We keep getting the same request from plants that run water, oil and steam through one pipe rack: a full-bore, air-actuated three-piece ball valve in DN80 with a limit switch box on top, ready to weld in. Fitters must be able to change the seats with the pipe ends left welded. Plan on 5,000 a year. I want it to cost us under 450 euros complete.

The line is schedule 40 pipe, 88.9 mm outside and 77.9 mm inside, with butt-weld ends to ASME B16.25. They pull foam pigs through it. It has to hold 60 bar cold, and take steam at 8 bar, so about 175 °C. It must open and close against 25 bar with only 5.5 bar of air; site air can reach 7 bar. If the air fails nothing has to happen, because they have separate emergency valves. Fitters want to trim each end position by at least 4 degrees either way. The lines are close together, so keep it within 160 mm across the pipe and 500 mm in overall height, not counting the customer's solenoid valve and cable glands. Two people lift it into the rack, so 18 kg at most.

The control room needs a changeover signal at each end of travel, good for 230 V and 3 A, and people on the walkway need to see the position. The solenoid should be wired through the same box. It's outdoors with gas about: flameproof to IEC 60079-1 group IIB, IP65, two G3/4 cable entries. Customers mix makes, so keep to the standard faces: ISO 5211 F07 with a 17 mm square between valve and actuator, NAMUR for the solenoid (two G1/4 ports 24 mm apart, M5 at 32 x 24), and VDI/VDE 3845 on the actuator's top (M5 at 80 x 30, shaft 20 mm high with a 4 mm slot).

## Design

## What the pressure asks of the ball

The ball seals on a circle of about 79 mm, so each bar pushes it with 490 N, and 60 bar with 29 kN. I can let it float into the downstream seat or hold it on trunnions. Trunnions would lower the torque, but need a lower bearing and sprung seats, with more machining in stainless steel. The cost aim favours the floating ball, provided that the seat can bear it.

The seat's sealing lip is only 2 mm wide and projects about 500 mm². Alone it would carry 29 kN at 59 MPa, too much for PTFE. So the ball also lands on a vented band round the lip, 0.1 mm further back. Together they offer about 2,050 mm², which brings the pressure down to 14 MPa. The seats are PTFE with 15 percent of glass, whose creep at that pressure has yet to be worked out.

Turning torque follows from the same force. The seat's slope raises 490 N to 660 N; with friction of 0.05 at a mean radius of 52 mm that is 1.7 Nm per bar. I allow 1.85 with the stem, plus 8 Nm for preload and packing. At 25 bar the valve needs 54 Nm.

## Sizing the air drive

Two opposed pistons drive racks on either side of one pinion. A single 80 mm piston on the same pinion would give half the torque and push the pinion sideways all through the stroke.

The pinion has 16 teeth of module 2, so the racks pull at 16 mm. With a 63 mm bore and 5.5 bar, the torque is 2 x 1,714 N x 16 mm = 55 Nm, which leaves almost nothing over 54. An 80 mm bore gives 2 x 2,765 N x 16 mm = 88 Nm, or 1.6 times the need. A quarter turn takes 25.1 mm of stroke.

Springs to close the valve would take torque from the air stroke and call for a larger bore. Nothing has to happen when air fails, so air drives both ways.

I check strength at 8 bar, in case the regulator drifts. Stalled, the drive gives 129 Nm. In the stem's 16.9 mm square that is 128 MPa of shear, or 222 MPa equivalent, so the stem is strain-hardened 316 bar of 450 MPa.

## Fitting between the neighbouring lines

The actuator is 209 mm long. Laid across the pipe it would break the 160 mm limit, so it lies along it. The widest points are then the valve's tie-bolt ears, at 139 mm.

The actuator bolts straight onto a pad cast with the valve's neck. A bracket and coupling between them would keep heat away from the air seals, but would add pieces to pay for and use up much of the 53 mm of height I have left.

The mass limit settles the actuator's material. Its body holds about 0.65 litres of metal: 1.7 kg in aluminium and 5 kg in steel. Steel would take the whole from 16.3 to over 19 kg.

## Seats that come out of a welded line

The body is clamped between two weld ends by four M12 bolts. Spigots 3 mm long centre the ends and back the seats. With three bolts drawn and the ends eased apart, the body swings out on the fourth, which passes through a lug.

At 60 bar, pressure inside the 127 mm gasket circle pulls with 76 kN, or 19 kN per bolt. That is 225 MPa in the thread of an A2-70 bolt with a yield of 450.

PTFE insulates the ball and stem, so two sprung plungers earth them to the body. A hole from the ball's slot to its port relieves the cavity when open. When closed, notches in the upstream seat let the line's pressure into it, but liquid that warms up in there would have to push the seat's lip back to escape, and could burst the body if the lip stuck. So a 5 mm hole in the ball's upstream side vents it to the line. The valve then shuts in one direction only, as the arrows cast on the body show, and the hole must face upstream again after each seat change.

## Trimming both ends of travel

Screws through the end caps could stop the pistons moving outward, but not inward. Instead a cam on the pinion has two faces a quarter turn apart, and each meets an M8 bolt in the actuator's side. Five degrees takes 1.6 mm of bolt, about 1.3 turns. Nuts lock the bolts, and their washers press O-rings into the threads.

## Signals in a gas area

A separate box stands on a bracket and two slotted feet, which take up differences between makes of actuator. Its shaft has a tang in the pinion's slot. Two cams work two roller-lever microswitches, which carry 250 V and 5 A directly; low-power proximity sensors would need relays for 3 A. Each cam can be slid off fine splines and reset in 3.75 degree steps. The eight-way terminal strip takes six switch wires and leaves two ways for the solenoid.

The joint between base and cover is at least 11.8 mm wide outside its seal, and 6 mm to any screw hole or coring. The indicator drum and its clear dome sit outside the enclosure, above the cover, so that only the shaft passes through.

## Making 5,000 a year

Valve body and weld ends are investment cast in 316, which forms neck, pad and ears with them and leaves the mating faces and holes to cut. The ball is forged and ground.

The actuator body is extruded 6063-T6. A die casting would need draft in its 150 mm bore, and cutting that away could open pores under the piston seals. The extrusion has one section throughout, with the air duct to both caps in it. It is sawn, machined, honed and hard anodised.

Caps, pistons and box halves are die cast in A380, with draft and cored pockets. The pinion is turned, hobbed and broached from C45. Most small plastic pieces are moulded; the pinion's bushes and the PTFE rings are turned from tube. The bracket, feet and plate are stamped. Fasteners, O-rings, bronze bushes, switches, terminals and plugs are bought.

## Order of assembly

The stem goes up from inside the body, so that its collar cannot blow out. Packing, gland, disc springs and nut follow, then ball, seats, gaskets, ends and tie bolts. In the actuator, the inner bush and cam go in before the pinion comes up through them; both pistons mesh together, then caps and stops close it. Valve and actuator both stand closed when they are bolted together. Feet, wired box, cover, drum, mask and dome complete it.

## Check against the brief

**Met:**
- Height is 447 mm (limit 500), width 139 mm (160) and calculated mass 16.3 kg (18).
- The clear bore is 76 mm, tapering to the pipe's 77.9 mm, so foam pigs need give only 2.4 percent.
- Trim is 5 degrees each way (4 asked).
- The pipe, ISO, NAMUR, VDI/VDE and G3/4 faces are to standard. All four corners of the NAMUR pad's 32 x 24 pattern are tapped M5; with only two, the solenoid would have to suit them.
- The contacts are rated 250 V and 5 A (230 V and 3 A asked), with two terminals spare.
- The position shows through windows on two opposite sides, once the drum has its yellow sectors, which aren't in the model yet.
- Seats change with the ends welded, if the pipe can spread a little over 6 mm and the valve is open; shut, its ball juts into both weld ends.

**To be tested:**
- Turning against 25 bar at 5.5 bar of air has 1.6 times the torque on paper, but a valve that has stood for long may stick.
- Holding 60 bar: with the load on the bolt's axis, ears 12.5 mm thick would reach 188 MPa, and 282 MPa in a shell test at 1.5 times pressure, past the yield of 205. So they are 16 mm thick, which makes it 282 x (12.5/16)² = 172 MPa in the shell test and 115 MPa at 60 bar. Preload isn't in that sum: a tightening torque must be worked out that gives each bolt over 28.5 kN but keeps the ears below 205 MPa, and the shell test must confirm it.
- Steam at 175 °C is within PTFE's 260 °C, but attacks common FKM, so the stem's O-ring is FEPM, which also bears oil but stiffens in frost. It must prove itself in both, and heat reaching the actuator's NBR seals and acetal bushes must be measured; past about 100 °C, a bracket must part valve and actuator.
- Welding in brings heat within 51 mm of the seats. Unless a trial shows that they stay cool enough, the body must come out first.
- Flameproofing needs a type test. IP65 needs one too, with cable glands in place of the transit plugs. Before that, the flame path along the shaft, 9.2 mm in each bush, must grow to at least the 9.5 mm that the standard asks of a IIB box over 100 cm³, so the bushes must be lengthened.

**Not costed:** the 450 euros. The floating ball, air both ways, direct mounting and extruded body serve it, but only quotes for 5,000 a year can settle it.

**Weak spots still open:** the actuator cannot open the valve against the full 60 bar, which would take 119 Nm; 7 bar of air gives 113 Nm. The brief asks only for 25 bar. The stop cam has only 3.6 mm of wall at the corners of its square, and 1.6 mm at its domed top edge; its stress at 129 Nm must be worked out, and the cam hardened and tempered if the steel would yield. Each hard stop at 8 bar puts about 6.7 kN on the pinion's upper bushes, so their wear needs a life test.

design.py (build123d, millimetres) builds the pieces and their assembly, and ends with product, the parts list, where each made piece names the folder of its shop programs. Its other words: bodies: what moves as one, the first standing still; joins: how the copies of a body hold; joints: a tree, each at 0 in the pose drawn; after: joints that move first; holds_by: the pair that keeps a setting, or hand, or load; stops: copies that meet at the end of a range; couples: gears, screws, belts and cables; followers: pushed along until they touch; order: each copy with the way it comes from, and how far; show: about six seconds of the product at work; stands: false if it is held, hung or bolted down; mounted: what a wall, door or bench holds; comes_out: pulls right out; yearly: how many are made in a year; spec: the ratings, loads, sizes and flows of such a product; harnesses: wires and cables with their ends, holds and runs, cut to length. Part 1 of 2:

FILE: design.py
"""Three-piece ball valve DN80 with a double-acting air actuator and a limit switch box, standing closed."""
from math import acos, atan2, cos, degrees, hypot, pi, radians, sin, sqrt, tan

from build123d import *


UP = (Align.CENTER, Align.CENTER, Align.MIN)
DOWN = (Align.CENTER, Align.CENTER, Align.MAX)
CLEAR = {4: 4.5, 5: 5.5, 6: 6.6, 8: 9, 10: 11, 12: 13.5}
PITCH = {3: 0.5, 4: 0.7, 5: 0.8, 6: 1, 8: 1.25, 12: 1.75, 13.16: 1.337, 24: 1.5, 26.44: 1.814}
TAP_DRILL = {3: 2.5, 4: 3.3, 5: 4.2, 6: 5, 8: 6.8, 13.16: 11.8, 26.44: 24.5}
G14, G34 = 13.16, 26.44  # ISO 228 pipe threads G1/4 and G3/4
POINT = 140  # drill point
TAPPED = {"cap": (6, 14), "pad": (8, 14.5), "top": (5, 9.2), "air": (5, 8), "port": (G14, 12.5), "pinion": (6, 12), "plinth": (6, 10.5),
          "post": (3, 9), "earth": (4, 7), "entry": (G34, 17), "dome": (4, 8.5)}  # thread and its depth
CORD, GROOVE_W, GROOVE_H = 2, 2.5, 1.6  # O-ring and its groove
LEAD_ANGLE, LEAD_W, LEAD_BLEND = radians(18), 0.6, 1  # lead-in for a shaft's O-ring, ISO 3601-2
LEAD_L = LEAD_W / tan(LEAD_ANGLE)
EDGE_BREAK = 0.3  # on cut edges that a hand meets

# Valve: heights from the pipe's axis
PORT, BALL_D, BALL_L, BALL_VENT = 76, 118, 89, 5
BODY_L, BODY_D, WAIST_L, WAIST_D, CAVITY_D = 101, 138, 75, 132, 120
PANEL_H, FIELD_W, FIELD_H, FIELD_DEPTH = 32, 37, 25, 0.3
SPIGOT_L, GASKET_D, GASKET_ROOM = 3, 127, 1.5
SEAT_D, SEAT_BORE, SEAT_FRONT, SEAT_BACK = 122, 77, 35, BODY_L / 2 - SPIGOT_L
LIP_R, LAND_R, LAND_GAP, HEEL_R, SEAT_RELIEF, SEAT_PRELOAD = 40.5, 41.7, 0.1, 47, 0.3, 0.4
VENTS, VENT_R, VENT_L, VENT_W, VENT_DEPTH = 6, 45, 8, 3, 7.4
END_L, FLANGE_T, EAR_T, EAR_R, EAR_FLARE = 47.5, 17, 16, 13, radians(30)
PIPE_D, PIPE_BORE, WELD_LAND, WELD_BEVEL = 88.9, 77.9, 1.6, 37.5  # butt-weld end DN80 schedule 40, ASME B16.25
TIE_R, TIE_L = 80, 150
TIE = TIE_R * cos(pi / 4)
LUG_T, LUG_R = 8.5, 11.5
NECK_D, NECK_TOP, ARM_W, ARM_R = 41, 86, 20, 32.5
PAD_W, PAD_UNDER, PAD_T, PAD_TOP, PAD_FACE_D, PAD_HOLE = 92, 98.5, 9, 109, 83, 51
F07, F10, REGISTER_D, REGISTER_H, SQUARE, SQUARE_D = 70, 102, 55, 3, 17, 22  # ISO 5211
STEM_D, STEM_TOP, COLLAR_D, COLLAR_Z, TANG_T, SLOT_Z = 24, 127, 33.7, 59.5, 12, 49
THRUST_D, THRUST_Z, THRUST_T, STEM_SEAL_Z, STEM_LEAD = 34, 63, 2, 72.5, (0.5, 2)
PLUNGER_X, PLUNGER_Z, PLUNGER_D, PLUNGER_L, PLUNGER_OUT = 8, 68, 4, 5, 0.5  # pressed in by half their stroke
PACK_D, PACK_Z, PACK_T, VEE, GLAND_H, DISC_H, STEM_NUT_H, STEM_NUT_AF = 32, 75, 3, 1.5, 6, 2.45, 12, 36
DISC_D, DISC_BORE, DISC_T = 45, 24.4, 2
GLAND_BORE, GLAND_D, PLUNGER_HOLE = STEM_D + 0.2, PACK_D - 0.2, PLUNGER_L + PLUNGER_OUT
STEM_AF, TANG_AF, TAB_HOLE = SQUARE - 0.1, TANG_T - 0.1, SQUARE + 0.2
STEM_GROOVE = (STEM_D / 2 - GROOVE_H + 0.05, STEM_SEAL_Z - GROOVE_W / 2, GROOVE_W)  # root radius, start, width
GLAND_Z = PACK_Z + 3 * PACK_T
STEM_NUT_Z = GLAND_Z + GLAND_H + 2 * DISC_H
SQUARE_Z = STEM_NUT_Z + STEM_NUT_H
TAB_T, TAB_W, TAB_H, TAB_SPAN = 1, 24, 7, STEM_NUT_AF + 2.3

# Actuator: from the middle of its bore
BORE, ACT_L, ACT_BASE, ACT_TOP, SIDE, SHOULDER, AIR_FACE = 80, 150, -54.5, 53.5, 45, 44, -57
SECTION = [(-35, ACT_BASE, 1), (35, ACT_BASE, 1), (35, -SHOULDER, 2), (SIDE, -SHOULDER, 4), (SIDE, SHOULDER, 4),
           (23, SHOULDER, 4), (23, ACT_TOP, 2.5), (-23, ACT_TOP, 2.5), (-23, SHOULDER, 4), (-SIDE, SHOULDER, 2.5),
           (-SIDE, 1.5, 4), (AIR_FACE, 1.5, 2), (AIR_FACE, -SHOULDER, 2), (-35, -SHOULDER, 2)]  # y, z, corner radius
AIR_X, AIR_Z = 12, -21.5  # NAMUR pad, VDI/VDE 3845
AIR_PORTS = [(-AIR_X, AIR_Z), (AIR_X, AIR_Z)]
AIR_SCREWS = [(-AIR_X, AIR_Z + 16), (AIR_X, AIR_Z + 16), (-AIR_X, AIR_Z - 16), (AIR_X, AIR_Z - 16)]
AIR_DRILLINGS = [(-AIR_X, AIR_Z + 3.5, 4, 24), (AIR_X, AIR_Z - 3.5, 4.5, 20.5)]  # x, z, diameter, depth
DUCT, DUCT_D = (-36.2, -25.9), 4  # leads port B to both caps
TOP_HOLES = (80, 30)  # VDI/VDE 3845, with a shaft 20 high and a slot 4 x 4
PINION_TOP, DRIVE_D, DRIVE_AF, DRIVE_H, DRIVE_SLOT = ACT_TOP + 20, 14, 10, 10, 4
CAP_T, CAP_H, CAP_D, CAP_WALL, CAP_SCREWS, CAP_SEAL_R = 8.5, 29.5, 78, 4, 72, 41.8
MODULE, TEETH, SHIFT, BACKLASH, PRESSURE, GEAR_W = 2, 16, 0.3, 0.08, radians(20), 40
PITCH_R = MODULE * TEETH / 2
TIP_R, ROOT_R, RACK_LINE = (PITCH_R + MODULE * (SHIFT + k) for k in (1, -1.25, 0))
PINION_FOOT = ACT_BASE + REGISTER_H
LOW_D, LOW_TOP, LOW_SEAL_Z, LOW_BAND_Z, SOCKET_H, SOCKET_PILOT = 40, -37, -48.5, -45.5, 17, 17.5
HIGH_D, ROOF_Z, ROOF_D, BUSH_D, BUSH_H, BUSH_LIP, BUSH_LEAD = 22, 40.5, 30, 25, 6, 1.5, (0.55, 0.95)
HIGH_SEAL_Z, CLIP_Z = ACT_TOP - BUSH_H - GROOVE_W / 2, ACT_TOP + BUSH_LIP + 1
CLIP_D, CLIP_TOP, HIGH_TOP = 20, CLIP_Z + 5, ACT_TOP + BUSH_LIP - 0.3  # the upper O-ring passes the circlip's seat untouched
STOP_X, STOP_Z, STOP_L = 16, 32, 45
STOP_SEAL_D, STOP_SEAL_H, STOP_SEAL_BORE = 11, 1.7, 7  # the ring fills its recess, so that the washer crushes it into the thread
CAM_Z, CAM_T, CAM_FACE, CAM_R, CAM_HUB_R, CAM_DISC, CAM_AF, CAM_SEAT_D = 20.5, 15.5, 14, 24, 17.5, 6.5, 22.5, 26
CAM_SWEEP, CAM_HOLE, CAM_CORNER = BORE / 2 - 0.8, CAM_AF + 0.1, 5
CAM_TURN = 45  # a flat of the square, not a corner, lies behind each stop face
PISTON_X, HEAD_T, RACK_L, RACK_W, RACK_BACK = 34, 14, 65, 38, 39
RACK_CELLS = [(-55, 12, 24), (-32, 26, 24), (-8.5, 13, 20)]  # x, length, floor
GUSSET_L, GUSSET_H, GUSSET_Z, GUSSET_T, COVE_R, RACK_FILLET = 21, 23.5, 13, 4.5, 4, 1.2
COVE = [(0, 12, 0), (-34, 12, 0), (-GUSSET_L, -24, COVE_R)]  # x, y, corner radius
BAND_T, BAND_W, BAND_X, RING_X, RING_W, RING_H = 1.5, 4, 2, 8, 4, 2.55
SHOE_X, SHOE_L, SHOE_W, SHOE_Y = -47, 16, 22, 36.2
RACK_GAPS = [k * pi * MODULE - PISTON_X for k in range(-5, 2)]

# Bracket: heights from the actuator's top
SHEET, BRACKET_W, BRACKET_L, BRACKET_H, LEG_H, BRACKET_HOLE, COLLAR_H = 2, 54, 102.5, 42.5, 33, 24, 1
FOOT_L, FOOT_H, LEG_BOLT_Y, LEG_BOLT_Z, LEG_SLOT, FOOT_SLOT, NOTCH_R, NOTCH_H = 22, 33.5, 16, 16, 10, 5, 10, 5
BOX_BOLTS, SPARE_HOLES, WING_L, WING = (50, 36), (82, 24), 82, 5

# Switch box: from its shaft, heights from the joint
BOX_X, BOX_L, BOX_W, RIM_L, RIM_W, WALL, DRAFT = 5.3, 113.5, 80, 144, 110, 4, 1.5
BASE_RIM, BASE_LUG, BASE_H, WELL_H, PLINTH_H, HUB_END, HUB_TOP = 4, 13.5, 34.5, 43.5, 44.5, 48.5, -27
COVER_RIM, COVER_SEAT, COVER_LUG, COVER_H, BOSS_TOP, BOSS_D, COVER_HUB = 5, 11, 17.5, 30.5, 35.5, 72.5, 18
WELL_FROM, WELL_TO, LUG_W, LUG_D = 28.5, 75.5, 17, 17
# The flame path outside the seal is over 11 wide, and 6 to any hole or coring (IEC 60079-1, IIB, to 0.5 litre)
# Blind holes leave 3 of metal in the enclosure's wall
ROOM_END, SEAL_LAND, HOLE_LAND, CORE_W = 62.5, 1, 6, 6.4
BOX_CORD, BOX_GROOVE_W, BOX_GROOVE_H = 1.5, 2, 1.15
CORE_Y = BOX_W / 2 - WALL + SEAL_LAND + BOX_GROOVE_W + HOLE_LAND + CORE_W / 2
LUG_CORES = [(-56, 9), (BOX_X, 13), (71, 7)]  # x, length
COVER_SCREWS = [(BOX_X + x, y) for x in (-66, 0, 66) for y in (-48.3, 48.3)]
DOWELS = [(-53.5, 47.5), (30, 47.5)]
DOWEL_DRILL, DOWEL_TIGHT, DOWEL_FREE, DOWEL_IN, DOWEL_ROOM, DOWEL_SLOT, DOWEL_LEAD = 2.8, 2.98, 3.05, 5, 3.4, 0.8, 0.5
ENTRY_X, ENTRY_Y, ENTRY_Z, ENTRY_W, ENTRY_TOP, ENTRY_DEPTH, PLUG_L = 49.5, 62, -24.5, 34.5, -7.5, 28, 12
SHAFT_D, BRONZE_D, BRONZE_L, SHAFT_BODY_D, SHAFT_AF, SHAFT_TANG, SHAFT_TANG_T = 9, 12, 10, 12, 9.5, 9.5, DRIVE_SLOT - 0.1
SHAFT_BORE, BRONZE_CHAMFER, SHAFT_TIP, DRUM_FILLET = SHAFT_D + 0.1, 0.4, 0.8, 0.8
SHAFT_FOOT = PINION_TOP - DRIVE_SLOT + 0.5 - ACT_TOP - BRACKET_H - PLINTH_H
SHAFT_SEALS, DRUM_Z, DRUM_AF, DRUM_GRIP, WEDGE_L, FLARE_L, WEDGE = (-42.5, 31.5), BOSS_TOP + 17, 6.5, 14, 6, 2.5, 15
SPLINE_Z, SPLINE_D, SPLINE_H, SPLINES, TRIP_H, TRIP_R, LOBE_R, LOBE, RAMP = -20, 22, 4, 96, 7, 13, 15, radians(16), radians(8)
CLOSED_CAM, OPEN_CAM = 180 + 5 * 360 / SPLINES, 90 - 5 * 360 / SPLINES  # set to trip 4 degrees before each end
SWITCH_T, SWITCH_X, TABS_Y, LEVER_L, ROLLER_R, INSULATOR_T = 10.3, -29, -20, 14, 2.4, 0.5
PIVOT = (-LOBE_R - ROLLER_R, LEVER_L)
SWITCH_Z = SPLINE_Z + 2 + (TRIP_H - SWITCH_T) / 2
SWITCH_SEAT, SWITCH_TOP = SWITCH_Z - INSULATOR_T, SWITCH_Z + 2 * SWITCH_T
SPLINE_TOP = SPLINE_Z + SPLINE_H + TRIP_H + SWITCH_T
SPRING_D, SPRING_WIRE, SPRING_L = 16, 0.9, SWITCH_T - 1
SHAFT_CLIPS = (-HUB_END - 1.1, SPLINE_TOP, SPLINE_Z - 1)
SWITCH_SCREWS = [(SWITCH_X + 5.15, -11.1), (SWITCH_X - 5.15, 11.1)]  # miniature microswitch, 22.2 x 10.3
STRIP_X, STRIP_Z, STRIP_W, STRIP_H, WAY, EARTH, EARTH_TOP = 34, -12, 17, 9, 8, (51, 0), -26
CLIP_SCREW, CLIP_REACH, CLIP_BORE, CLIP_WALL = (-4, -21.5), 7.5, 5, 1
OUTER_EARTH = (-38, BOX_W / 2 - 1, -26)  # on the rear wall
STRIP_SCREWS = [(STRIP_X, -3 * WAY), (STRIP_X, 3 * WAY)]
DOME_R, DOME_C, DOME_RIM, DOME_SCREW_R, DOME_SEAL_R, MASK_KEY_R = 23, 15, 6, 29.5, 24, 20.4
PLATE_X, PLATE_L, PLATE_W, PLATE_T, RIVET_Y = 40, 38, 70, 0.5, 29
RIVETS = [(PLATE_X, -RIVET_Y), (PLATE_X, RIVET_Y)]

PIPE_Z = TIE + EAR_R
ACT_Z = PIPE_Z + PAD_TOP - ACT_BASE
BOX_Z = ACT_Z + ACT_TOP + BRACKET_H + PLINTH_H


# Features that many pieces share
def level(z, down=False):
    return Plane((0, 0, z), (1, 0, 0), (0, 0, -1 if down else 1))


def polar(r, a):
    return r * cos(a), r * sin(a)


def turned(points, axis=Axis.Z, mode=Mode.ADD):
    """Revolves (radius, place along the axis) points."""
    with BuildSketch(Plane.XZ if axis == Axis.Z else Plane.YX) as half:
        with BuildLine():
            Polyline(*points, close=True)
        make_face()
    revolve(half.sketch, axis, mode=mode)


def groove(root_r, start, width, axis=Axis.Z):
    turned([(root_r, start), (root_r + 4, start), (root_r + 4, start + width), (root_r, start + width)], axis, Mode.SUBTRACT)


def rounded(corners):
    """An outline from (x, y, corner radius) points."""
    with BuildSketch() as outline:
        with BuildLine():
            Polyline(*[c[:2] for c in corners], close=True)
        make_face()
        for x, y, r in corners:
            if r:
                fillet(outline.vertices().sort_by_distance((x, y, 0))[0], r)
    return outline.sketch


def flatted(d, x, y):
    """A circle cut down to flats x and y apart."""
    with BuildSketch() as outline:
        Circle(d / 2)
        Rectangle(x, y, mode=Mode.INTERSECT)
    return outline.sketch


def flats(z, height, x=50, y=50, turn=0):
    with BuildSketch(level(z)) as waste:
        Circle(40)
        Rectangle(x, y, rotation=turn, mode=Mode.SUBTRACT)
    extrude(waste.sketch, height, mode=Mode.SUBTRACT)


def drill_depth(d, depth):
    return depth + 2 * PITCH[d]


def drilled(places, d, depth, way=(0, 0, -1), tapped=False):
    """Holes that end in a drill's point; a tapped one is drilled deeper than its thread."""
    r, end = (TAP_DRILL[d] / 2, drill_depth(d, depth)) if tapped else (d / 2, depth)
    with BuildPart() as hole:
        turned([(0, 0), (r, 0), (r, end), (0, end + r / tan(radians(POINT / 2)))])
        Cylinder(d / 2, depth, align=UP)
    with Locations(*[Plane(p, z_dir=way) for p in places]):
        add(hole.part, mode=Mode.SUBTRACT)


def grid(dx, dy):
    return [(i * dx / 2, j * dy / 2) for i, j in ((-1, -1), (1, -1), (1, 1), (-1, 1))]


def bolt_circle(d):
    return grid(d / sqrt(2), d / sqrt(2))


def at(points, z):
    return [(x, y, z) for x, y in points]


def posts(points, d, top, root):
    """Drafted bosses, d across at their free end."""
    with Locations(*[Plane((x, y, top), z_dir=(0, 0, root - top)) for x, y in points]):
        Cone(d / 2, d / 2 + abs(root - top) * tan(radians(DRAFT)), abs(root - top), align=UP)


def drafted(outline, height, angle=DRAFT, mode=Mode.ADD, edge=0):
    """Extrudes each face of a sketch, narrowing by the angle; edge rounds the end that it starts from."""
    for face in outline.faces():
        way = face.normal_at() * height
        with BuildPart() as block:
            extrude(face, abs(height), dir=way.normalized())
            draft(block.faces().filter_by(Axis((0, 0, 0), way), reverse=True), Plane(face.center(), z_dir=way), angle)
            if edge:
                fillet(block.edges().group_by(Axis((0, 0, 0), way))[0], edge)
        add(block.part, mode=mode)


def keyed_socket(d, af, top, depth):
    """A moulded socket for a shaft with two flats: a straight land above a drafted lead-in."""
    land = level(top - 2.8) * flatted(d, af, d + 1)
    extrude(land, 2.8, mode=Mode.SUBTRACT)
    drafted(land, 2.8 - depth, -1, Mode.SUBTRACT)


def make_ring(bore, outside, height):
    with BuildPart() as p:
        Cylinder(outside / 2, height, align=UP)
        Hole(bore / 2)
    return p.part


# The valve
def valve_body_casting(stock=0):
    end, waist = BODY_L / 2 + stock, WAIST_L / 2
    with BuildPart() as p:
        half = [(WAIST_D / 2, waist), (BODY_D / 2, waist + 3.5), (BODY_D / 2, end), (0, end)]
        turned(half + [(r, -x) for r, x in reversed(half)], Axis.X)
        with BuildPart() as lug:  # with the ends eased off their spigots, the body swings out about this tie bolt
            with BuildSketch(Plane.YZ):
                add(rounded([(0, 33, 0), (0, TIE + LUG_R + 5, 0), (-TIE - 2 * LUG_R, TIE + LUG_R - 2, LUG_R), (-TIE + 3, 33, 0)]))
            extrude(amount=LUG_T / 2, both=True)
            fillet(lug.edges().filter_by(Plane.YZ), 2)
        Cylinder(NECK_D / 2, NECK_TOP, align=UP)
        barrel = p.faces().filter_by(GeomType.CYLINDER).sort_by(SortBy.AREA)[-1]
        fillet([e for e in barrel.edges() if e.center().Z > 20 and abs(e.center().X) < NECK_D / 2 + 1], 3)
        with BuildSketch(Plane.YZ):  # spine between the two end bands
            Circle(BODY_D / 2)
            Polygon((-22, 57), (22, 57), (9, 70), (-9, 70), align=None, mode=Mode.INTERSECT)
        extrude(amount=waist + 4, both=True)
        fillet([e for e in p.edges() if waist + 1 < abs(e.center().X) < waist + 3 and e.center().Z > 60 and abs(e.center().Y) > 5], 5)
        with BuildSketch(Plane.YZ):  # flat rating panels
            chamfer(Rectangle(WAIST_D + 1, PANEL_H).vertices(), 2.5)
        extrude(amount=waist + 3, both=True)
        with BuildSketch(Plane.XZ.offset((WAIST_D + 1) / 2)):  # sunk field for the rating
            RectangleRounded(FIELD_W, FIELD_H, 1.5)
        extrude(amount=-FIELD_DEPTH, mode=Mode.SUBTRACT)
        with BuildSketch(Plane.XZ.offset((WAIST_D + 1) / 2), Plane.XZ.offset(-(WAIST_D + 1) / 2)):  # a flow arrow on each panel
            Polygon((21, -2), (29, -2), (29, -5), (36, 0), (29, 5), (29, 2), (21, 2), align=None)
        extrude(amount=1, both=True)
        arm = [(NECK_D / 2 - 3, NECK_TOP - 11, 0), (ARM_R, NECK_TOP - 5, 8), (ARM_R, PAD_UNDER, 0)]
        for plane in (Plane.XZ, Plane.YZ):
            with BuildPart() as arms:
                with BuildSketch(plane):
                    add(rounded(arm + [(-x, z, r) for x, z, r in reversed(arm)]))
                extrude(amount=ARM_W / 2, both=True)
                fillet(arms.edges().filter_by(plane).filter_by_position(Axis.Z, 0, PAD_UNDER - 1), 1.5)
        with BuildPart() as pad:
            with BuildSketch(level(PAD_UNDER)) as plan:
                RectangleRounded(PAD_W, PAD_W, 11)
                with Locations((0, -PAD_W / 2)):  # notch for a hand lever's lock
                    Rectangle(22, 12, mode=Mode.SUBTRACT)
                fillet(plan.vertices().filter_by_position(Axis.X, -12, 12), 1.5)
            extrude(amount=PAD_T)
            fillet(pad.edges().filter_by(Plane.XY), 0.8)
        extrude(level(PAD_UNDER) * flatted(PAD_FACE_D, PAD_W, PAD_W - 14), PAD_TOP + stock - PAD_UNDER)
        with Locations((0, 0, PAD_TOP)):
            Cylinder(REGISTER_D / 2 - 0.05 + stock, REGISTER_H - 0.5 + stock, align=UP)
        with Locations((0, 0, NECK_TOP)):
            Cylinder(PAD_HOLE / 2, 40, align=UP, mode=Mode.SUBTRACT)
        Cylinder(CAVITY_D / 2, 2 * end, rotation=(0, 90, 0), mode=Mode.SUBTRACT)
        with Locations((0, -TIE, TIE)):
            Cylinder(CLEAR[12] / 2, LUG_T, rotation=(0, 90, 0), mode=Mode.SUBTRACT)
    return p.part


BODY_MOUTH = [(GASKET_D / 2, 0), (GASKET_D / 2, -GASKET_ROOM), (SEAT_D / 2, -GASKET_ROOM),
              (SEAT_D / 2, SEAT_FRONT - BODY_L / 2 - 0.5), (CAVITY_D / 2 - 1, SEAT_FRONT - BODY_L / 2 - 2.5)]


def make_valve_body():
    with BuildPart() as p:
        add(valve_body_casting())
        for s in (1, -1):
            turned([(r, s * (BODY_L / 2 + x)) for r, x in BODY_MOUTH + [(PORT / 2, 0)]], Axis.X, Mode.SUBTRACT)
        roof, bore = THRUST_Z + THRUST_T, STEM_D / 2 + 0.05
        turned([(0, 0), (THRUST_D / 2, 0), (THRUST_D / 2, roof), (bore + STEM_LEAD[0], roof), (bore, roof + STEM_LEAD[1]), (bore, PACK_Z),
                (PACK_D / 2, PACK_Z), (PACK_D / 2, NECK_TOP - 0.5), (PACK_D / 2 + 0.5, NECK_TOP), (0, NECK_TOP)], mode=Mode.SUBTRACT)
        drilled(at(bolt_circle(F07), PAD_TOP), CLEAR[8], 11)
        drilled(at(bolt_circle(F10), PAD_TOP), CLEAR[10], 11)
    return p.part


def weld_end_casting(stock=0):
    spigot, tip, root = SEAT_D / 2 - 0.05 + stock, EAR_R / sin(EAR_FLARE), 55 * tan(EAR_FLARE)
    with BuildPart() as p:
        with BuildSketch(level(FLANGE_T - EAR_T)) as ears:
            Circle(BODY_D / 2 - 0.5)
            with PolarLocations(TIE_R, 4, 45):
                add(rounded([(tip - 55, -root, 0), (tip, 0, EAR_R), (tip - 55, root, 0)]))
            fillet([v for v in ears.vertices() if hypot(v.X, v.Y) < BODY_D / 2 and abs(v.Y) > 1], 8)
            Circle(PIPE_D / 2 + 5, mode=Mode.SUBTRACT)
        extrude(amount=EAR_T)
        fillet([e for face in p.faces().filter_by(Plane.XY) for e in face.outer_wire().edges()], 1.5)
        with BuildSketch(Plane.XZ):  # the spigot, which backs the seat and shuts the gasket in
            add(rounded([(PORT / 2 - stock, -SPIGOT_L - stock, 0), (spigot, -SPIGOT_L - stock, 0),
                         (spigot, -stock, stock), (BODY_D / 2, -stock, 0), (BODY_D / 2, FLANGE_T, 1.5), (PIPE_D / 2, FLANGE_T, 3),
                         (PIPE_D / 2, END_L + stock, 0), (PORT / 2 - stock, END_L + stock, 0)]))
        revolve()
    return p.part


BEVEL_L = ((PIPE_D - PIPE_BORE) / 2 - WELD_LAND) * tan(radians(WELD_BEVEL))
END_TAPER = [(PIPE_BORE / 2 + EDGE_BREAK, END_L), (PIPE_BORE / 2, END_L - EDGE_BREAK), (PIPE_BORE / 2, END_L - 10), (PORT / 2, END_L - 18)]


def make_weld_end():
    with BuildPart() as p:
        add(weld_end_casting())
        chamfer(p.edges().group_by(Axis.Z)[0], 0.5)
        turned([(PIPE_BORE / 2 + WELD_LAND, END_L), (PIPE_D / 2, END_L), (PIPE_D / 2, END_L - BEVEL_L)], mode=Mode.SUBTRACT)
        turned(END_TAPER + [(PORT / 2 - 1, END_L)], mode=Mode.SUBTRACT)
        drilled(at(bolt_circle(2 * TIE_R), FLANGE_T), CLEAR[12], EAR_T + 1)
    return p.part


BALL_MOUTH = [(PORT / 2 + 0.4, BALL_L / 2), (PORT / 2, BALL_L / 2 - 0.7)]


def make_ball():  # a hole from the slot relieves the body's cavity into the port; one in the upstream side vents it when closed
    with BuildPart() as p:
        with BuildSketch():
            Circle(BALL_D / 2)
            side = [(BALL_D, BALL_L / 2)] + BALL_MOUTH
            Polygon(*side, *[(r, -y) for r, y in reversed(side)], align=None, mode=Mode.INTERSECT)
        revolve(axis=Axis.Y)
        with Locations((0, 0, SLOT_Z)):
            Box(BALL_D, TANG_T, 20, align=UP, mode=Mode.SUBTRACT)
        Cylinder(BALL_VENT / 2, SLOT_Z, align=UP, mode=Mode.SUBTRACT)
        turned([(0, 0), (BALL_VENT / 2, 0), (BALL_VENT / 2, 0.5 - BALL_D / 2), (BALL_VENT / 2 + 1.5, -1 - BALL_D / 2), (0, -1 - BALL_D / 2)],
               Axis.X, Mode.SUBTRACT)  # its edge is broken to spare the seat's lip
    return p.part


def leg(hypotenuse, other):
    return sqrt(hypotenuse ** 2 - other ** 2)


def make_seat(spring=0):
    # About the ball's centre, as fitted; out of the valve its lip stands forward by spring.
    # The narrow lip seals and flexes about the heel. Under pressure the ball also lands on the vented band round it
    with BuildPart() as p:
        turned([(SEAT_BORE / 2, SEAT_FRONT), (SEAT_D / 2 - 0.1, SEAT_FRONT), (SEAT_D / 2 - 0.1, SEAT_BACK), (HEEL_R, SEAT_BACK),
                (SEAT_BORE / 2, SEAT_BACK - SEAT_RELIEF - spring)])
        with BuildSketch(Plane.XZ):
            with Locations((0, -spring / 2)):
                Circle(BALL_D / 2 + LAND_GAP)
            Rectangle(BALL_D, leg(BALL_D / 2, LIP_R) - spring, align=Align.MIN, mode=Mode.INTERSECT)
            with Locations((0, -spring)):
                Circle(BALL_D / 2)
                Rectangle(LAND_R, leg(BALL_D / 2, LIP_R), align=Align.MIN)
            Rectangle(BALL_D, BALL_D, align=Align.MIN, mode=Mode.INTERSECT)
        revolve(mode=Mode.SUBTRACT)
        with BuildSketch(level(SEAT_FRONT)), PolarLocations(VENT_R, VENTS, 30):
            SlotOverall(VENT_L, VENT_W)
        extrude(amount=VENT_DEPTH, mode=Mode.SUBTRACT)
        with PolarLocations(SEAT_D / 2, VENTS, 30):  # notches let the line's pressure past the upstream seat
            Cylinder(VENT_W / 2, SEAT_BACK, align=UP, mode=Mode.SUBTRACT)
    return p.part


GASKET = (SEAT_D + 0.8, GASKET_D - 0.8, 2)  # as turned: bore, outside, thickness


def make_body_gasket():  # as the tie bolts crush it, by a quarter; it fills nine tenths of its room
    return make_ring(SEAT_D + 0.25, GASKET_D - 0.25, GASKET_ROOM)


STEM_PROFILE = [(SQUARE_D / 2 - 1, STEM_TOP), (SQUARE_D / 2, STEM_TOP - 1), (SQUARE_D / 2, SQUARE_Z), (STEM_D / 2, SQUARE_Z - 1),
                (STEM_D / 2, THRUST_Z), (COLLAR_D / 2, THRUST_Z), (COLLAR_D / 2, SLOT_Z + 0.5)]


def make_stem():  # of strain-hardened bar, to bear the actuator's stall torque
    with BuildPart() as p:
        turned([(0, STEM_TOP), *STEM_PROFILE, (0, SLOT_Z + 0.5)])
        groove(*STEM_GROOVE)
        flats(SQUARE_Z, STEM_TOP - SQUARE_Z, STEM_AF, STEM_AF)
        flats(SLOT_Z, COLLAR_Z - SLOT_Z, y=TANG_AF)
        for place, way in (((PLUNGER_X, 0, SLOT_Z), (0, 0, 1)), ((0, -STEM_D / 2, PLUNGER_Z), (0, 1, 0))):
            drilled([place], PLUNGER_D - 0.15, PLUNGER_HOLE + 0.6, way)
            with Locations(Plane(place, z_dir=way)):
                Cylinder(PLUNGER_D / 2, PLUNGER_HOLE, align=UP, mode=Mode.SUBTRACT)
    return p.part


THRUST_WASHER = (STEM_D + 0.1, THRUST_D - 0.1, THRUST_T)


def make_thrust_washer():  # shut in by stem, collar and body
    return make_ring(*THRUST_WASHER)


def packing_face(z, vee):
    middle = (STEM_D + PACK_D) / 4
    return [(STEM_D / 2, z), *([(middle - vee, z), (middle, z + vee), (middle + vee, z)] if vee else []), (PACK_D / 2, z)]


def make_packing_ring(hollow=VEE, ridge=VEE):  # V-rings: each ridge spreads the lips of the ring above it
    return make_turned(*packing_face(0, hollow), *reversed(packing_face(PACK_T, ridge)))


def make_gland():
    with BuildPart() as p:
        add(make_ring(GLAND_BORE, GLAND_D, GLAND_H))
        chamfer(p.edges().group_by(Axis.Z)[-1].sort_by(SortBy.RADIUS)[-1], 0.3)
    return p.part


def channel(span, height, t, width):
    """Sheet bent down at both ends, its top on z = 0."""
    with BuildSketch(Plane.XZ) as section:
        RectangleRounded(span, 3 * height, 2 * t, align=(Align.CENTER, Align.MAX))
        with Locations((0, -t)):
            RectangleRounded(span - 2 * t, 3 * height, t, align=(Align.CENTER, Align.MAX), mode=Mode.SUBTRACT)
        Rectangle(span, 2 * height, mode=Mode.INTERSECT)
    extrude(section.sketch, width / 2, both=True)


def make_tab_washer():  # keyed to the stem's square, with a tab on two flats of the nut
    with BuildPart() as p:
        channel(TAB_SPAN, TAB_H, TAB_T, TAB_W)
        with BuildSketch():
            RectangleRounded(TAB_HOLE, TAB_HOLE, 1)
        extrude(amount=-TAB_T, mode=Mode.SUBTRACT)
    return p.part


# The actuator
def make_actuator_body():
    inward = (0, 1, 0)
    with BuildPart() as p:
        with BuildSketch(Plane.YZ):
            add(rounded(SECTION))
            Circle(BORE / 2, mode=Mode.SUBTRACT)
            with Locations(DUCT):
                Circle(DUCT_D / 2, mode=Mode.SUBTRACT)
        extrude(amount=ACT_L / 2, both=True)
        chamfer(p.edges().filter_by(GeomType.CIRCLE).group_by(SortBy.RADIUS)[-1], 0.5)
        chamfer([e for face in p.faces().filter_by(Plane.YZ) for e in face.outer_wire().edges()], EDGE_BREAK)
        turned([(0, ACT_BASE), (REGISTER_D / 2, ACT_BASE), (REGISTER_D / 2, PINION_FOOT), (LOW_D / 2 + 0.5, PINION_FOOT),
                (LOW_D / 2, PINION_FOOT + 0.5), (LOW_D / 2, 0), (ROOF_D / 2, 0), (ROOF_D / 2, ROOF_Z), (BUSH_D / 2, ROOF_Z),
                (BUSH_D / 2, ACT_TOP - BUSH_LEAD[1]), (BUSH_D / 2 + BUSH_LEAD[0], ACT_TOP), (0, ACT_TOP)], mode=Mode.SUBTRACT)
        for s in (1, -1):
            drilled([(s * ACT_L / 2, y, z) for y, z in grid(CAP_SCREWS, CAP_SCREWS)], *TAPPED["cap"], (-s, 0, 0), tapped=True)
        drilled(at(bolt_circle(F07), ACT_BASE), *TAPPED["pad"], (0, 0, 1), tapped=True)
        drilled(at(grid(*TOP_HOLES), ACT_TOP), *TAPPED["top"], tapped=True)
        for places, (d, depth) in ((AIR_SCREWS, TAPPED["air"]), (AIR_PORTS, TAPPED["port"])):
            drilled([(x, AIR_FACE, z) for x, z in places], d, depth, inward, tapped=True)
            with Locations(*[Plane((x, AIR_FACE, z), z_dir=inward) for x, z in places]):
                Cone(d / 2 + EDGE_BREAK, d / 2, EDGE_BREAK, align=UP, mode=Mode.SUBTRACT)
        for x, z, d, depth in AIR_DRILLINGS:
            drilled([(x, AIR_FACE, z)], d, depth, inward)
        for x in (-STOP_X, STOP_X):
            with Locations(Plane((x, -SIDE, STOP_Z), z_dir=(0, -1, 0))):
                CounterBoreHole(4, STOP_SEAL_D / 2, STOP_SEAL_H, 30)
    return p.part


def cap_seal_line(grow=0):
    """Round the bore and the air duct."""
    reach, way = hypot(*DUCT), atan2(DUCT[1], DUCT[0])
    big, small = CAP_SEAL_R + grow, DUCT_D / 2 + 1.8 + grow
    ways = [way + s * acos((big - small) / reach) for s in (-1, 1)]
    a, b = (polar(big, w) for w in ways)
    c, d = (Vector(DUCT) + polar(small, w) for w in ways)
    with BuildSketch() as outline:
        with BuildLine():
            Line(a, c)
            ThreePointArc(c, polar(reach + small, way), d)
            Line(d, b)
            ThreePointArc(b, polar(-big, way), a)
        make_face()
    return outline.sketch


def seal_groove(line, width, depth):
    with BuildSketch() as band:
        add(line(width / 2))
        add(line(-width / 2), mode=Mode.SUBTRACT)
    extrude(band.sketch, depth, dir=(0, 0, 1), mode=Mode.SUBTRACT)


def cap_casting(stock=0):
    with BuildPart() as p:
        extrude(rounded(SECTION), CAP_T, taper=2)
        fillet(p.edges().group_by(Axis.Z)[-1], 0.6)
        with BuildSketch(level(CAP_T)):
            Circle(CAP_D / 2)
        extrude(amount=CAP_H - CAP_T, taper=4)
        fillet(p.edges().group_by(Axis.Z)[-1], 3.5)
        fillet(p.edges().filter_by(GeomType.CIRCLE).sort_by(SortBy.RADIUS)[-1], 2)
        if stock:
            extrude(rounded(SECTION), -stock)
        with BuildPart(mode=Mode.SUBTRACT) as hollow:
            with BuildSketch():
                Circle(CAP_D / 2 - CAP_WALL + 0.5)
            extrude(amount=CAP_H - CAP_WALL, taper=4)
            fillet(hollow.edges().group_by(Axis.Z)[-1], 2)
            with BuildSketch():  # pockets keep the plate's walls even
                with Locations((0, 48.2), (0, -48.7)):
                    SlotOverall(38, 4)
                with Locations((-50.5, -21)):
                    SlotOverall(38, 6, rotation=90)
            extrude(amount=CAP_T - WALL, taper=5)
            fillet(hollow.edges().filter_by_position(Axis.Z, CAP_T - WALL - 0.1, CAP_T - WALL + 0.1), 0.8)
            if stock:
                extrude(hollow.faces().group_by(Axis.Z)[0], stock)
    return p.part


AIR_NOTCH = [DUCT, (0.7 * DUCT[0], 0.7 * DUCT[1])]  # from the duct into the cap
CAP_SEAT, CAP_SEAT_D = CAP_T - 0.8, 12


def make_right_cap():
    with BuildPart() as p:
        add(cap_casting())
        seal_groove(cap_seal_line, GROOVE_W, GROOVE_H)
        with BuildSketch():
            SlotCenterPoint((Vector(AIR_NOTCH[0]) + AIR_NOTCH[1]) / 2, AIR_NOTCH[0], DUCT_D)
        extrude(amount=DUCT_D, mode=Mode.SUBTRACT)
        with Locations(*at(grid(CAP_SCREWS, CAP_SCREWS), CAP_T)):
            CounterBoreHole(CLEAR[6] / 2, CAP_SEAT_D / 2, CAP_T - CAP_SEAT)
    return p.part


def make_left_cap():
    return mirror(make_right_cap(), Plane.YZ)


def piston_casting(stock=0):  # the head's inner face is x = 0
    face = RACK_LINE - MODULE
    with BuildPart() as p:
        turned([(0, 0), (BORE / 2 + 0.3, 0), (BORE / 2 + 0.7, HEAD_T + stock), (0, HEAD_T + stock)], Axis.X)
        with BuildSketch(Plane.YZ) as rack:
            Circle(RACK_BACK)
            with Locations((1.5 - face, 0)):
                Rectangle(BORE, RACK_W, align=(Align.MAX, Align.CENTER), mode=Mode.INTERSECT)
            fillet(rack.vertices(), 1.5)
        extrude(amount=-RACK_L, taper=1)
        with BuildSketch(Plane.YZ):  # two gussets carry the head's bending into the rack
            with Locations((-face, -GUSSET_Z), (-face, GUSSET_Z)):
                Rectangle(GUSSET_H, GUSSET_T, align=(Align.MIN, Align.CENTER))
        extrude(amount=-GUSSET_L, taper=DRAFT)
        front = p.faces().sort_by_distance((-RACK_L / 2, -face, 0))[0]
        fillet([e for e in front.edges() if -GUSSET_L - 1 < e.center().X < -1], RACK_FILLET)
        fillet(p.faces().sort_by_distance((0, 0, 0))[0].inner_wires()[0].edges(), RACK_FILLET)
        with BuildSketch():  # their slope runs out in a cove before the first tooth
            add(rounded(COVE))
        extrude(amount=RACK_W / 2, both=True, mode=Mode.SUBTRACT)
        for x, length, floor in RACK_CELLS:
            with BuildSketch(Plane.XZ.offset(floor), mode=Mode.PRIVATE) as cells:
                with Locations((x, -7.2), (x, 7.2)):
                    RectangleRounded(length, 9.5, 2)
            drafted(cells.sketch, 20, -2, Mode.SUBTRACT, 1)
        with BuildSketch(Plane.YZ.offset(4.5), mode=Mode.PRIVATE) as pockets:
            Circle(BORE / 2 - 6.5)
            for angle in (30, 90, 150):
                Rectangle(BORE, 4, rotation=angle, mode=Mode.SUBTRACT)
            Circle(9, mode=Mode.SUBTRACT)
            fillet(pockets.vertices(), 1.5)
            Circle(5)
        drafted(pockets.sketch, HEAD_T, -3, Mode.SUBTRACT, 1)
    return p.part


HEAD_R = BORE / 2 - 0.2


def rack_gaps():
    gap, flank = pi * MODULE / 4 + BACKLASH / 2, MODULE * tan(PRESSURE)
    with BuildPart() as p:
        with BuildSketch() as gaps:
            with Locations(*[(x, -RACK_LINE) for x in RACK_GAPS]):
                Trapezoid(2 * (gap + 1.25 * flank), 2.5 * MODULE, 90 - degrees(PRESSURE), rotation=180)
            fillet(gaps.vertices().group_by(Axis.Y)[0], 0.3 * MODULE)
        extrude(amount=RACK_W / 2 + 1, both=True)
    return p.part


def make_piston():
    with BuildPart() as p:
        add(piston_casting())
        groove(HEAD_R, -RACK_FILLET, HEAD_T + RACK_FILLET, Axis.X)
        groove(BORE / 2 - BAND_T, BAND_X, BAND_W, Axis.X)
        groove(BORE / 2 - RING_H, RING_X, RING_W, Axis.X)
        with BuildSketch():
            with Locations((-GUSSET_L, MODULE - RACK_LINE)):
                Rectangle(RACK_L, 5, align=(Align.MAX, Align.MIN))
            with Locations((SHOE_X, -SHOE_Y)):
                Rectangle(SHOE_L, 5, align=(Align.CENTER, Align.MAX))
        extrude(amount=RACK_W / 2, both=True, mode=Mode.SUBTRACT)
        add(rack_gaps(), mode=Mode.SUBTRACT)
    return p.part


def make_split_ring(bore, outside, height, gap):
    with BuildPart() as p:
        add(make_ring(bore, outside, height))
        Box(outside, gap, height, align=(Align.MIN, Align.CENTER, Align.MIN), mode=Mode.SUBTRACT)
    return p.part


def make_piston_band():
    return make_split_ring(BORE - 2 * BAND_T, BORE - 0.1, BAND_W - 0.2, 2)


def make_pinion_band():
    return make_split_ring(LOW_D - 2 * BAND_T, LOW_D - 0.1, BAND_W - 0.2, 2)


def make_rack_shoe():  # carries the teeth's parting force into the bore
    with BuildPart() as p:
        with BuildSketch(Plane.YZ):
            Circle(BORE / 2 - 0.05)
            with Locations((-SHOE_Y, 0)):
                Rectangle(10, SHOE_W, align=(Align.MAX, Align.CENTER), mode=Mode.INTERSECT)
        extrude(amount=SHOE_L / 2 - 0.1, both=True)
    return p.part


def pinion_section():
    base = PITCH_R * cos(PRESSURE)
    involute = lambda r: tan(acos(base / r)) - acos(base / r)
    half = (MODULE * (pi / 2 + 2 * SHIFT * tan(PRESSURE)) - BACKLASH) / (2 * PITCH_R) + involute(PITCH_R)
    radii = [base + (TIP_R - base) * k / 5 for k in range(6)]
    flank = [(ROOT_R, half + 0.03)] + [(r, half - involute(r)) for r in radii]
    step = 2 * pi / TEETH
    with BuildSketch() as section:
        with BuildLine():
            for a in (k * step for k in range(TEETH)):
                rise = Spline(*[polar(r, a - w) for r, w in flank])
                fall = Spline(*[polar(r, a + w) for r, w in flank])
                ThreePointArc(rise @ 1, polar(TIP_R, a), fall @ 1)
                ThreePointArc(fall @ 0, polar(ROOT_R, a + step / 2), polar(ROOT_R, a + step - flank[0][1]))
        make_face()
    return section.sketch


HIGH_R, LOW_R, WAIST_R = HIGH_D / 2 - 0.05, LOW_D / 2 - 0.15, 14
PINION_PROFILE = [(DRIVE_D / 2 - 0.5, PINION_TOP), (DRIVE_D / 2, PINION_TOP - 0.5), (DRIVE_D / 2, CLIP_TOP),
                  (CLIP_D / 2 - 0.6, CLIP_TOP), (CLIP_D / 2 - 0.05, CLIP_TOP - 1), (CLIP_D / 2 - 0.05, HIGH_TOP),
                  (HIGH_R - LEAD_W, HIGH_TOP), (HIGH_R, HIGH_TOP - LEAD_L), (HIGH_R, CAM_Z + CAM_T - 0.5), (CAM_SEAT_D / 2 - 0.5, CAM_Z + CAM_T - 0.5),
                  (CAM_SEAT_D / 2, CAM_Z + CAM_T - 1), (CAM_SEAT_D / 2, CAM_Z), (WAIST_R, CAM_Z), (WAIST_R, GEAR_W / 2), (TIP_R, GEAR_W / 2),
                  (TIP_R, -GEAR_W / 2), (WAIST_R, -GEAR_W / 2), (WAIST_R, LOW_TOP), (LOW_R - 0.5, LOW_TOP), (LOW_R, LOW_TOP - 1), (LOW_R, PINION_FOOT)]
PINION_GROOVES = {"circlip": (CLIP_D / 2 - 0.5, CLIP_Z, 1.3),  # DIN 471 for a shaft of 20
                  "bearing band": (LOW_D / 2 - BAND_T, LOW_BAND_Z, BAND_W),
                  "lower O-ring": (LOW_D / 2 - GROOVE_H, LOW_SEAL_Z - GROOVE_W / 2, GROOVE_W)}


def make_pinion():  # its drive end is knurled for the position cap
    with BuildPart() as p:
        turned([(0, PINION_TOP), *[c for c in PINION_PROFILE if c[0] != TIP_R], (0, PINION_FOOT)])
        extrude(pinion_section(), GEAR_W / 2, both=True)
        for g in PINION_GROOVES.values():
            groove(*g)
        flats(CAM_Z, CAM_T, CAM_AF, CAM_AF, CAM_TURN)
        flats(PINION_TOP - DRIVE_H, DRIVE_H, x=DRIVE_AF)
        with Locations((0, 0, PINION_TOP)):
            Box(DRIVE_SLOT, DRIVE_D, DRIVE_SLOT, align=DOWN, mode=Mode.SUBTRACT)
        drilled([(0, 0, PINION_TOP)], *TAPPED["pinion"], tapped=True)
        drilled([(0, 0, PINION_FOOT)], SOCKET_PILOT, SOCKET_H + 3, (0, 0, 1))
        with BuildSketch(level(PINION_FOOT)):
            RectangleRounded(SQUARE, SQUARE, 1)
        extrude(amount=SOCKET_H, mode=Mode.SUBTRACT)
    return p.part


def make_stop_cam(stock=0):  # two faces, a quarter turn apart, meet the stop bolts; a full disc passes under them
    with BuildPart() as p:
        with BuildSketch(Plane.XZ):  # domed, so that it turns all round in the bore
            Rectangle(CAM_R, CAM_T, align=Align.MIN)
            with Locations((0, -CAM_Z)):
                Circle(CAM_SWEEP, mode=Mode.INTERSECT)
        revolve()
        with BuildSketch(level(CAM_DISC).rotated((0, 0, -CAM_TURN))) as waste:
            Circle(CAM_R + 5)
            Polygon((0, -CAM_FACE), (BORE, -CAM_FACE), (-CAM_FACE, BORE), (-CAM_FACE, 0), align=None, mode=Mode.SUBTRACT)
            Circle(CAM_HUB_R, mode=Mode.SUBTRACT)
            fillet([v for v in waste.vertices() if hypot(v.X, v.Y) < CAM_R], 1)
        extrude(amount=CAM_T, mode=Mode.SUBTRACT)
        with BuildSketch():
            RectangleRounded(CAM_HOLE - 2 * stock, CAM_HOLE - 2 * stock, CAM_CORNER)
        extrude(amount=CAM_T, mode=Mode.SUBTRACT)
    return p.part


BUSH_TIGHT = 0.08  # a bush's bore closes by as much when it is pressed in
TOP_BUSH = (BUSH_H, BUSH_LIP)  # lengths of sleeve and flange; the upper O-ring lies between the two sleeves
DISC_BUSH = (HIGH_SEAL_Z - GROOVE_W / 2 - ROOF_Z - 0.1, ROOF_Z - CAM_Z - CAM_T - 0.3)


def bush_skin(sleeve):
    r = (BUSH_D + BUSH_TIGHT) / 2
    return [(r - 0.25, sleeve), (r, sleeve - 0.4), (r, 0), (ROOF_D / 2 - 0.5, 0)]


def flanged_bush(sleeve, flange):
    bore = (HIGH_D + BUSH_TIGHT) / 2
    return make_turned(*bush_skin(sleeve), (ROOF_D / 2 - 0.5, -flange), (bore, -flange), (bore, sleeve))


def make_disc_bearing():
    return flanged_bush(*DISC_BUSH)


def make_top_bearing():
    return flanged_bush(*TOP_BUSH)


def make_position_cap():  # heights from the actuator's top
    top = PINION_TOP - ACT_TOP
    with BuildPart() as p:
        with BuildSketch(level(7), mode=Mode.PRIVATE) as arrows:
            with PolarLocations(0, 4):
                Polygon((12, -2.5), (15.3, -2.5), (15.3, -4), (18.7, 0), (15.3, 4), (15.3, 2.5), (12, 2.5), align=None)
        drafted(arrows.sketch, top - 7, 1)
        turned([(19, 8), (20.7, 8), (14.2, top - 1), (13, top - 1)], mode=Mode.INTERSECT)
        turned([(0, top), (13, top), (20, 8), (20.2, 0.5), (18.2, 0.5), (18, 7.5), (11.9, top - 2), (8.7, top - 2), (8.5, top - DRIVE_H), (0, top - DRIVE_H)])
        keyed_socket(DRIVE_D - 0.09, DRIVE_AF - 0.05, top, DRIVE_H)
    return p.part


# The bracket
def make_bracket():
    with BuildPart() as p:
        channel(BRACKET_L, LEG_H, SHEET, BRACKET_W)
        with BuildSketch():  # the top is wider under the box
            chamfer(Rectangle(WING_L, BRACKET_W + 2 * WING).vertices(), WING)
        extrude(amount=-SHEET)
        Hole(BRACKET_HOLE / 2)
        with Locations(*grid(*BOX_BOLTS)):
            Hole(CLEAR[6] / 2)
        with Locations(*grid(*SPARE_HOLES)):
            Hole(CLEAR[5] / 2)
        for x, y in grid(BRACKET_L, 2 * LEG_BOLT_Y):  # tapped collars
            with Locations(Plane((x, y, LEG_BOLT_Z - BRACKET_H), z_dir=(-x, 0, 0))):
                Cylinder(3 + SHEET / 2, SHEET + COLLAR_H, align=UP)
                Cylinder(3, SHEET + COLLAR_H, align=UP, mode=Mode.SUBTRACT)
    return p.part


FOOT_X = BRACKET_L / 2 + SHEET
FOOT_BOLT = TOP_HOLES[0] / 2 - FOOT_X


def make_foot():  # about its heel
    with BuildPart() as p:
        with BuildSketch(Plane.XZ):
            add(rounded([(-FOOT_L, 0, 0), (0, 0, 2 * SHEET), (0, FOOT_H, 0), (-SHEET, FOOT_H, 0), (-SHEET, SHEET, SHEET), (-FOOT_L, SHEET, 0)]))
        extrude(amount=BRACKET_W / 2, both=True)
        with BuildSketch():
            with Locations((FOOT_BOLT, TOP_HOLES[1] / 2), (FOOT_BOLT, -TOP_HOLES[1] / 2)):
                SlotCenterToCenter(FOOT_SLOT, CLEAR[5])
            with Locations((NOTCH_H - FOOT_L - NOTCH_R, 0)):
                Circle(NOTCH_R)
        extrude(amount=SHEET, mode=Mode.SUBTRACT)
        with BuildSketch(Plane.YZ):  # height slots
            with Locations(*[(y, LEG_BOLT_Z + LEG_SLOT / 2) for y in (-LEG_BOLT_Y, LEG_BOLT_Y)]):
                SlotCenterToCenter(LEG_SLOT, CLEAR[6], rotation=90)
        extrude(amount=-SHEET, mode=Mode.SUBTRACT)
    return p.part


# The switch box
def tub(x0, x1, width, radius, height, edge, stock=0):
    """A drafted block from the joint up or down, with its far edge rounded."""
    with BuildSketch() as mouth:
        with Locations(((x0 + x1) / 2, 0)):
            RectangleRounded(x1 - x0, width, radius)
    with BuildPart() as p:
        drafted(mouth.sketch, height)
        fillet(p.edges().group_by(Axis.Z)[-1 if height > 0 else 0], edge)
        if stock:
            extrude(mouth.sketch, -stock if height > 0 else stock)
    return p.part

def half_box(depth, height, lug_height, stock):
    """The outside of base or cover, with the joint flange and its six screw lugs."""
    with BuildPart() as p:
        with Locations((BOX_X, 0)):
            add(tub(-RIM_L / 2, RIM_L / 2, RIM_W, 3, height, 0.8, stock))
            add(tub(-BOX_L / 2, BOX_L / 2, BOX_W, 4, depth, 2.5))
            fillet(p.faces().filter_by(Plane.XY).sort_by(Axis.Z)[1].inner_wires()[0].edges(), 1.2)
            with GridLocations((RIM_L - LUG_W) / 2, RIM_W - LUG_D, 3, 2):
                add(tub(-LUG_W / 2, LUG_W / 2, LUG_D, 3, lug_height, 0.8))
            with GridLocations(BOX_L / 2 - 3, BOX_W - 6, 3, 2):  # webs from the lugs to the wall
                add(tub(-4.5, 4.5, 14, 3, lug_height, 0.8))
            add(tub(-LUG_W / 2 - 3, LUG_W / 2 + 3, BOX_W + 5, 2, lug_height, 0.8))
    return p.part


LEFT, RIGHT = BOX_X - BOX_L / 2, BOX_X + BOX_L / 2


def base_room(stock=0):
    with BuildPart() as p:
        add(tub(LEFT + WALL, ROOM_END - 5, BOX_W - 2 * WALL, 3, WALL - BASE_H, 1.5, stock))
        add(tub(WELL_FROM + WALL, ROOM_END, BOX_W - 2 * WALL, 3, WALL - WELL_H, 1.5, stock))
    return p.part


def base_casting(stock=0):
    with BuildPart() as p:
        add(half_box(-BASE_H, -BASE_RIM, -BASE_LUG, stock))
        add(tub(WELL_FROM, WELL_TO, BOX_W, 4, -WELL_H, 2))
        with BuildPart() as entry:  # cable entry blocks
            with BuildSketch(Plane.XZ):
                with Locations((ENTRY_X, 0)):
                    side = [(ENTRY_W / 2 - 0.8, -WELL_H - 0.3, 2), (ENTRY_W / 2, ENTRY_TOP, 1.8)]
                    add(rounded(side + [(-x, z, r) for x, z, r in reversed(side)]))
            extrude(amount=RIM_W / 2 - 1)
            drafted(entry.faces().sort_by(Axis.Y)[0], ENTRY_Y + stock + 1 - RIM_W / 2, 2)
            fillet(entry.edges().group_by(Axis.Y)[0], 0.25 + stock)
            mirror(about=Plane.XZ)
        add(tub(ENTRY_X - 23, ENTRY_X + 22, RIM_W, 2, ENTRY_TOP - 1.9, 0.8))
        with BuildSketch(level(-BASE_H), mode=Mode.PRIVATE) as plinth:
            RectangleRounded(BOX_BOLTS[0] + 4, BOX_BOLTS[1] + 6, 4)
            RectangleRounded(BOX_BOLTS[0] - 4, BOX_BOLTS[1] - 2, 2, mode=Mode.SUBTRACT)
        drafted(plinth.sketch, BASE_H - PLINTH_H, 3)
        posts(grid(*BOX_BOLTS), 11, -PLINTH_H, -BASE_H)
        posts([(0, 0)], 20, -HUB_END, -BASE_H)
        add(base_room(stock), mode=Mode.SUBTRACT)
        with Locations((0, 0, -WELL_H - 1)):  # coring behind the end wall
            add(tub(ROOM_END + 2, WELL_TO - 3.5, BOX_W - 2 * WALL, 2.5, WELL_H - 4, 1), mode=Mode.SUBTRACT)
        for s in (1, -1):  # coring under the lugs, and over and under the entries
            for x, length in LUG_CORES:
                with Locations((x, s * (BOX_W / 2 + 2), -BASE_LUG)):
                    add(tub(-length / 2, length / 2, 3.4, 1.4, BASE_LUG - BASE_RIM, 0.8), mode=Mode.SUBTRACT)
            with Locations((ENTRY_X, s * CORE_Y)):
                for x0, x1, depth in ((-13, 13, 8.5), (-15, -7.5, 11.5), (7.5, 15, 11.5)):
                    add(tub(x0, x1, CORE_W, 1.7, -depth, 0.8, stock), mode=Mode.SUBTRACT)
            with Locations((ENTRY_X, s * (ENTRY_Y - 14), -WELL_H - 1)):
                add(tub(-13.5, 13.5, 21, 2, 3.2, 1), mode=Mode.SUBTRACT)
        posts([(0, 0)], 20, HUB_TOP, 1 - BASE_H)
        posts(grid(*BOX_BOLTS), 10.2, HUB_TOP - 1, 1 - BASE_H)
        posts(SWITCH_SCREWS, 6.5, SWITCH_SEAT, 1 - BASE_H)
        posts([CLIP_SCREW], 6.5, STRIP_Z, 1 - BASE_H)
        posts([EARTH], 8.5, EARTH_TOP, 1 - WELL_H)
        posts([(OUTER_EARTH[0], BOX_W / 2 - y) for y in (6.5, 8)], 10.5, OUTER_EARTH[2] + 5.2, 2 - BASE_H)
        posts(STRIP_SCREWS, 6.5, STRIP_Z, 3 - WELL_H)
    return p.part


def box_seal_line(grow=0):
    out = SEAL_LAND + BOX_GROOVE_W / 2 + grow
    with BuildSketch() as outline:
        with Locations(((LEFT + WALL + ROOM_END) / 2, 0)):
            RectangleRounded(ROOM_END - LEFT - WALL + 2 * out, BOX_W - 2 * WALL + 2 * out, 3 + out)
    return outline.sketch


def shaft_bore(mouth, way):  # the bush's seat, then a blended lead-in to the bore that the O-ring seals in
    r, end = SHAFT_BORE / 2, HUB_TOP + HUB_END
    corners = [(0, 0, 0), (BRONZE_D / 2, 0, 0), (BRONZE_D / 2, BRONZE_L, 0), (r + LEAD_W, BRONZE_L, 0),
               (r, BRONZE_L + LEAD_L, LEAD_BLEND), (r, end, 0), (0, end, 0)]
    revolve(Plane.XZ * rounded([(x, mouth + way * depth, blend) for x, depth, blend in corners]), mode=Mode.SUBTRACT)


def make_box_base():
    with BuildPart() as p:
        add(base_casting())
        seal_groove(box_seal_line, BOX_GROOVE_W, -BOX_GROOVE_H)
        shaft_bore(HUB_TOP, -1)
        with Locations(*COVER_SCREWS):
            Hole(3, BASE_LUG)
        with Locations(*DOWELS):  # the dowels are pressed down to the step
            CounterBoreHole(DOWEL_DRILL / 2, DOWEL_TIGHT / 2, DOWEL_IN - 0.2, DOWEL_IN + 0.5)
        drilled(at(grid(*BOX_BOLTS), -PLINTH_H), *TAPPED["plinth"], (0, 0, 1), tapped=True)
        drilled(at(SWITCH_SCREWS, SWITCH_SEAT) + at(STRIP_SCREWS + [CLIP_SCREW], STRIP_Z), *TAPPED["post"], tapped=True)
        drilled(at([EARTH], EARTH_TOP), *TAPPED["earth"], tapped=True)
        drilled([OUTER_EARTH], *TAPPED["earth"], (0, -1, 0), tapped=True)
        with Locations(Plane(OUTER_EARTH, z_dir=(0, 1, 0))):
            Cylinder(5, 2, align=UP, mode=Mode.SUBTRACT)
        for s in (1, -1):
            mouth = [(ENTRY_X, s * ENTRY_Y, ENTRY_Z)]
            drilled(mouth, TAP_DRILL[G34], ENTRY_DEPTH, (0, -s, 0))
            drilled(mouth, *TAPPED["entry"], (0, -s, 0), tapped=True)
    return p.part
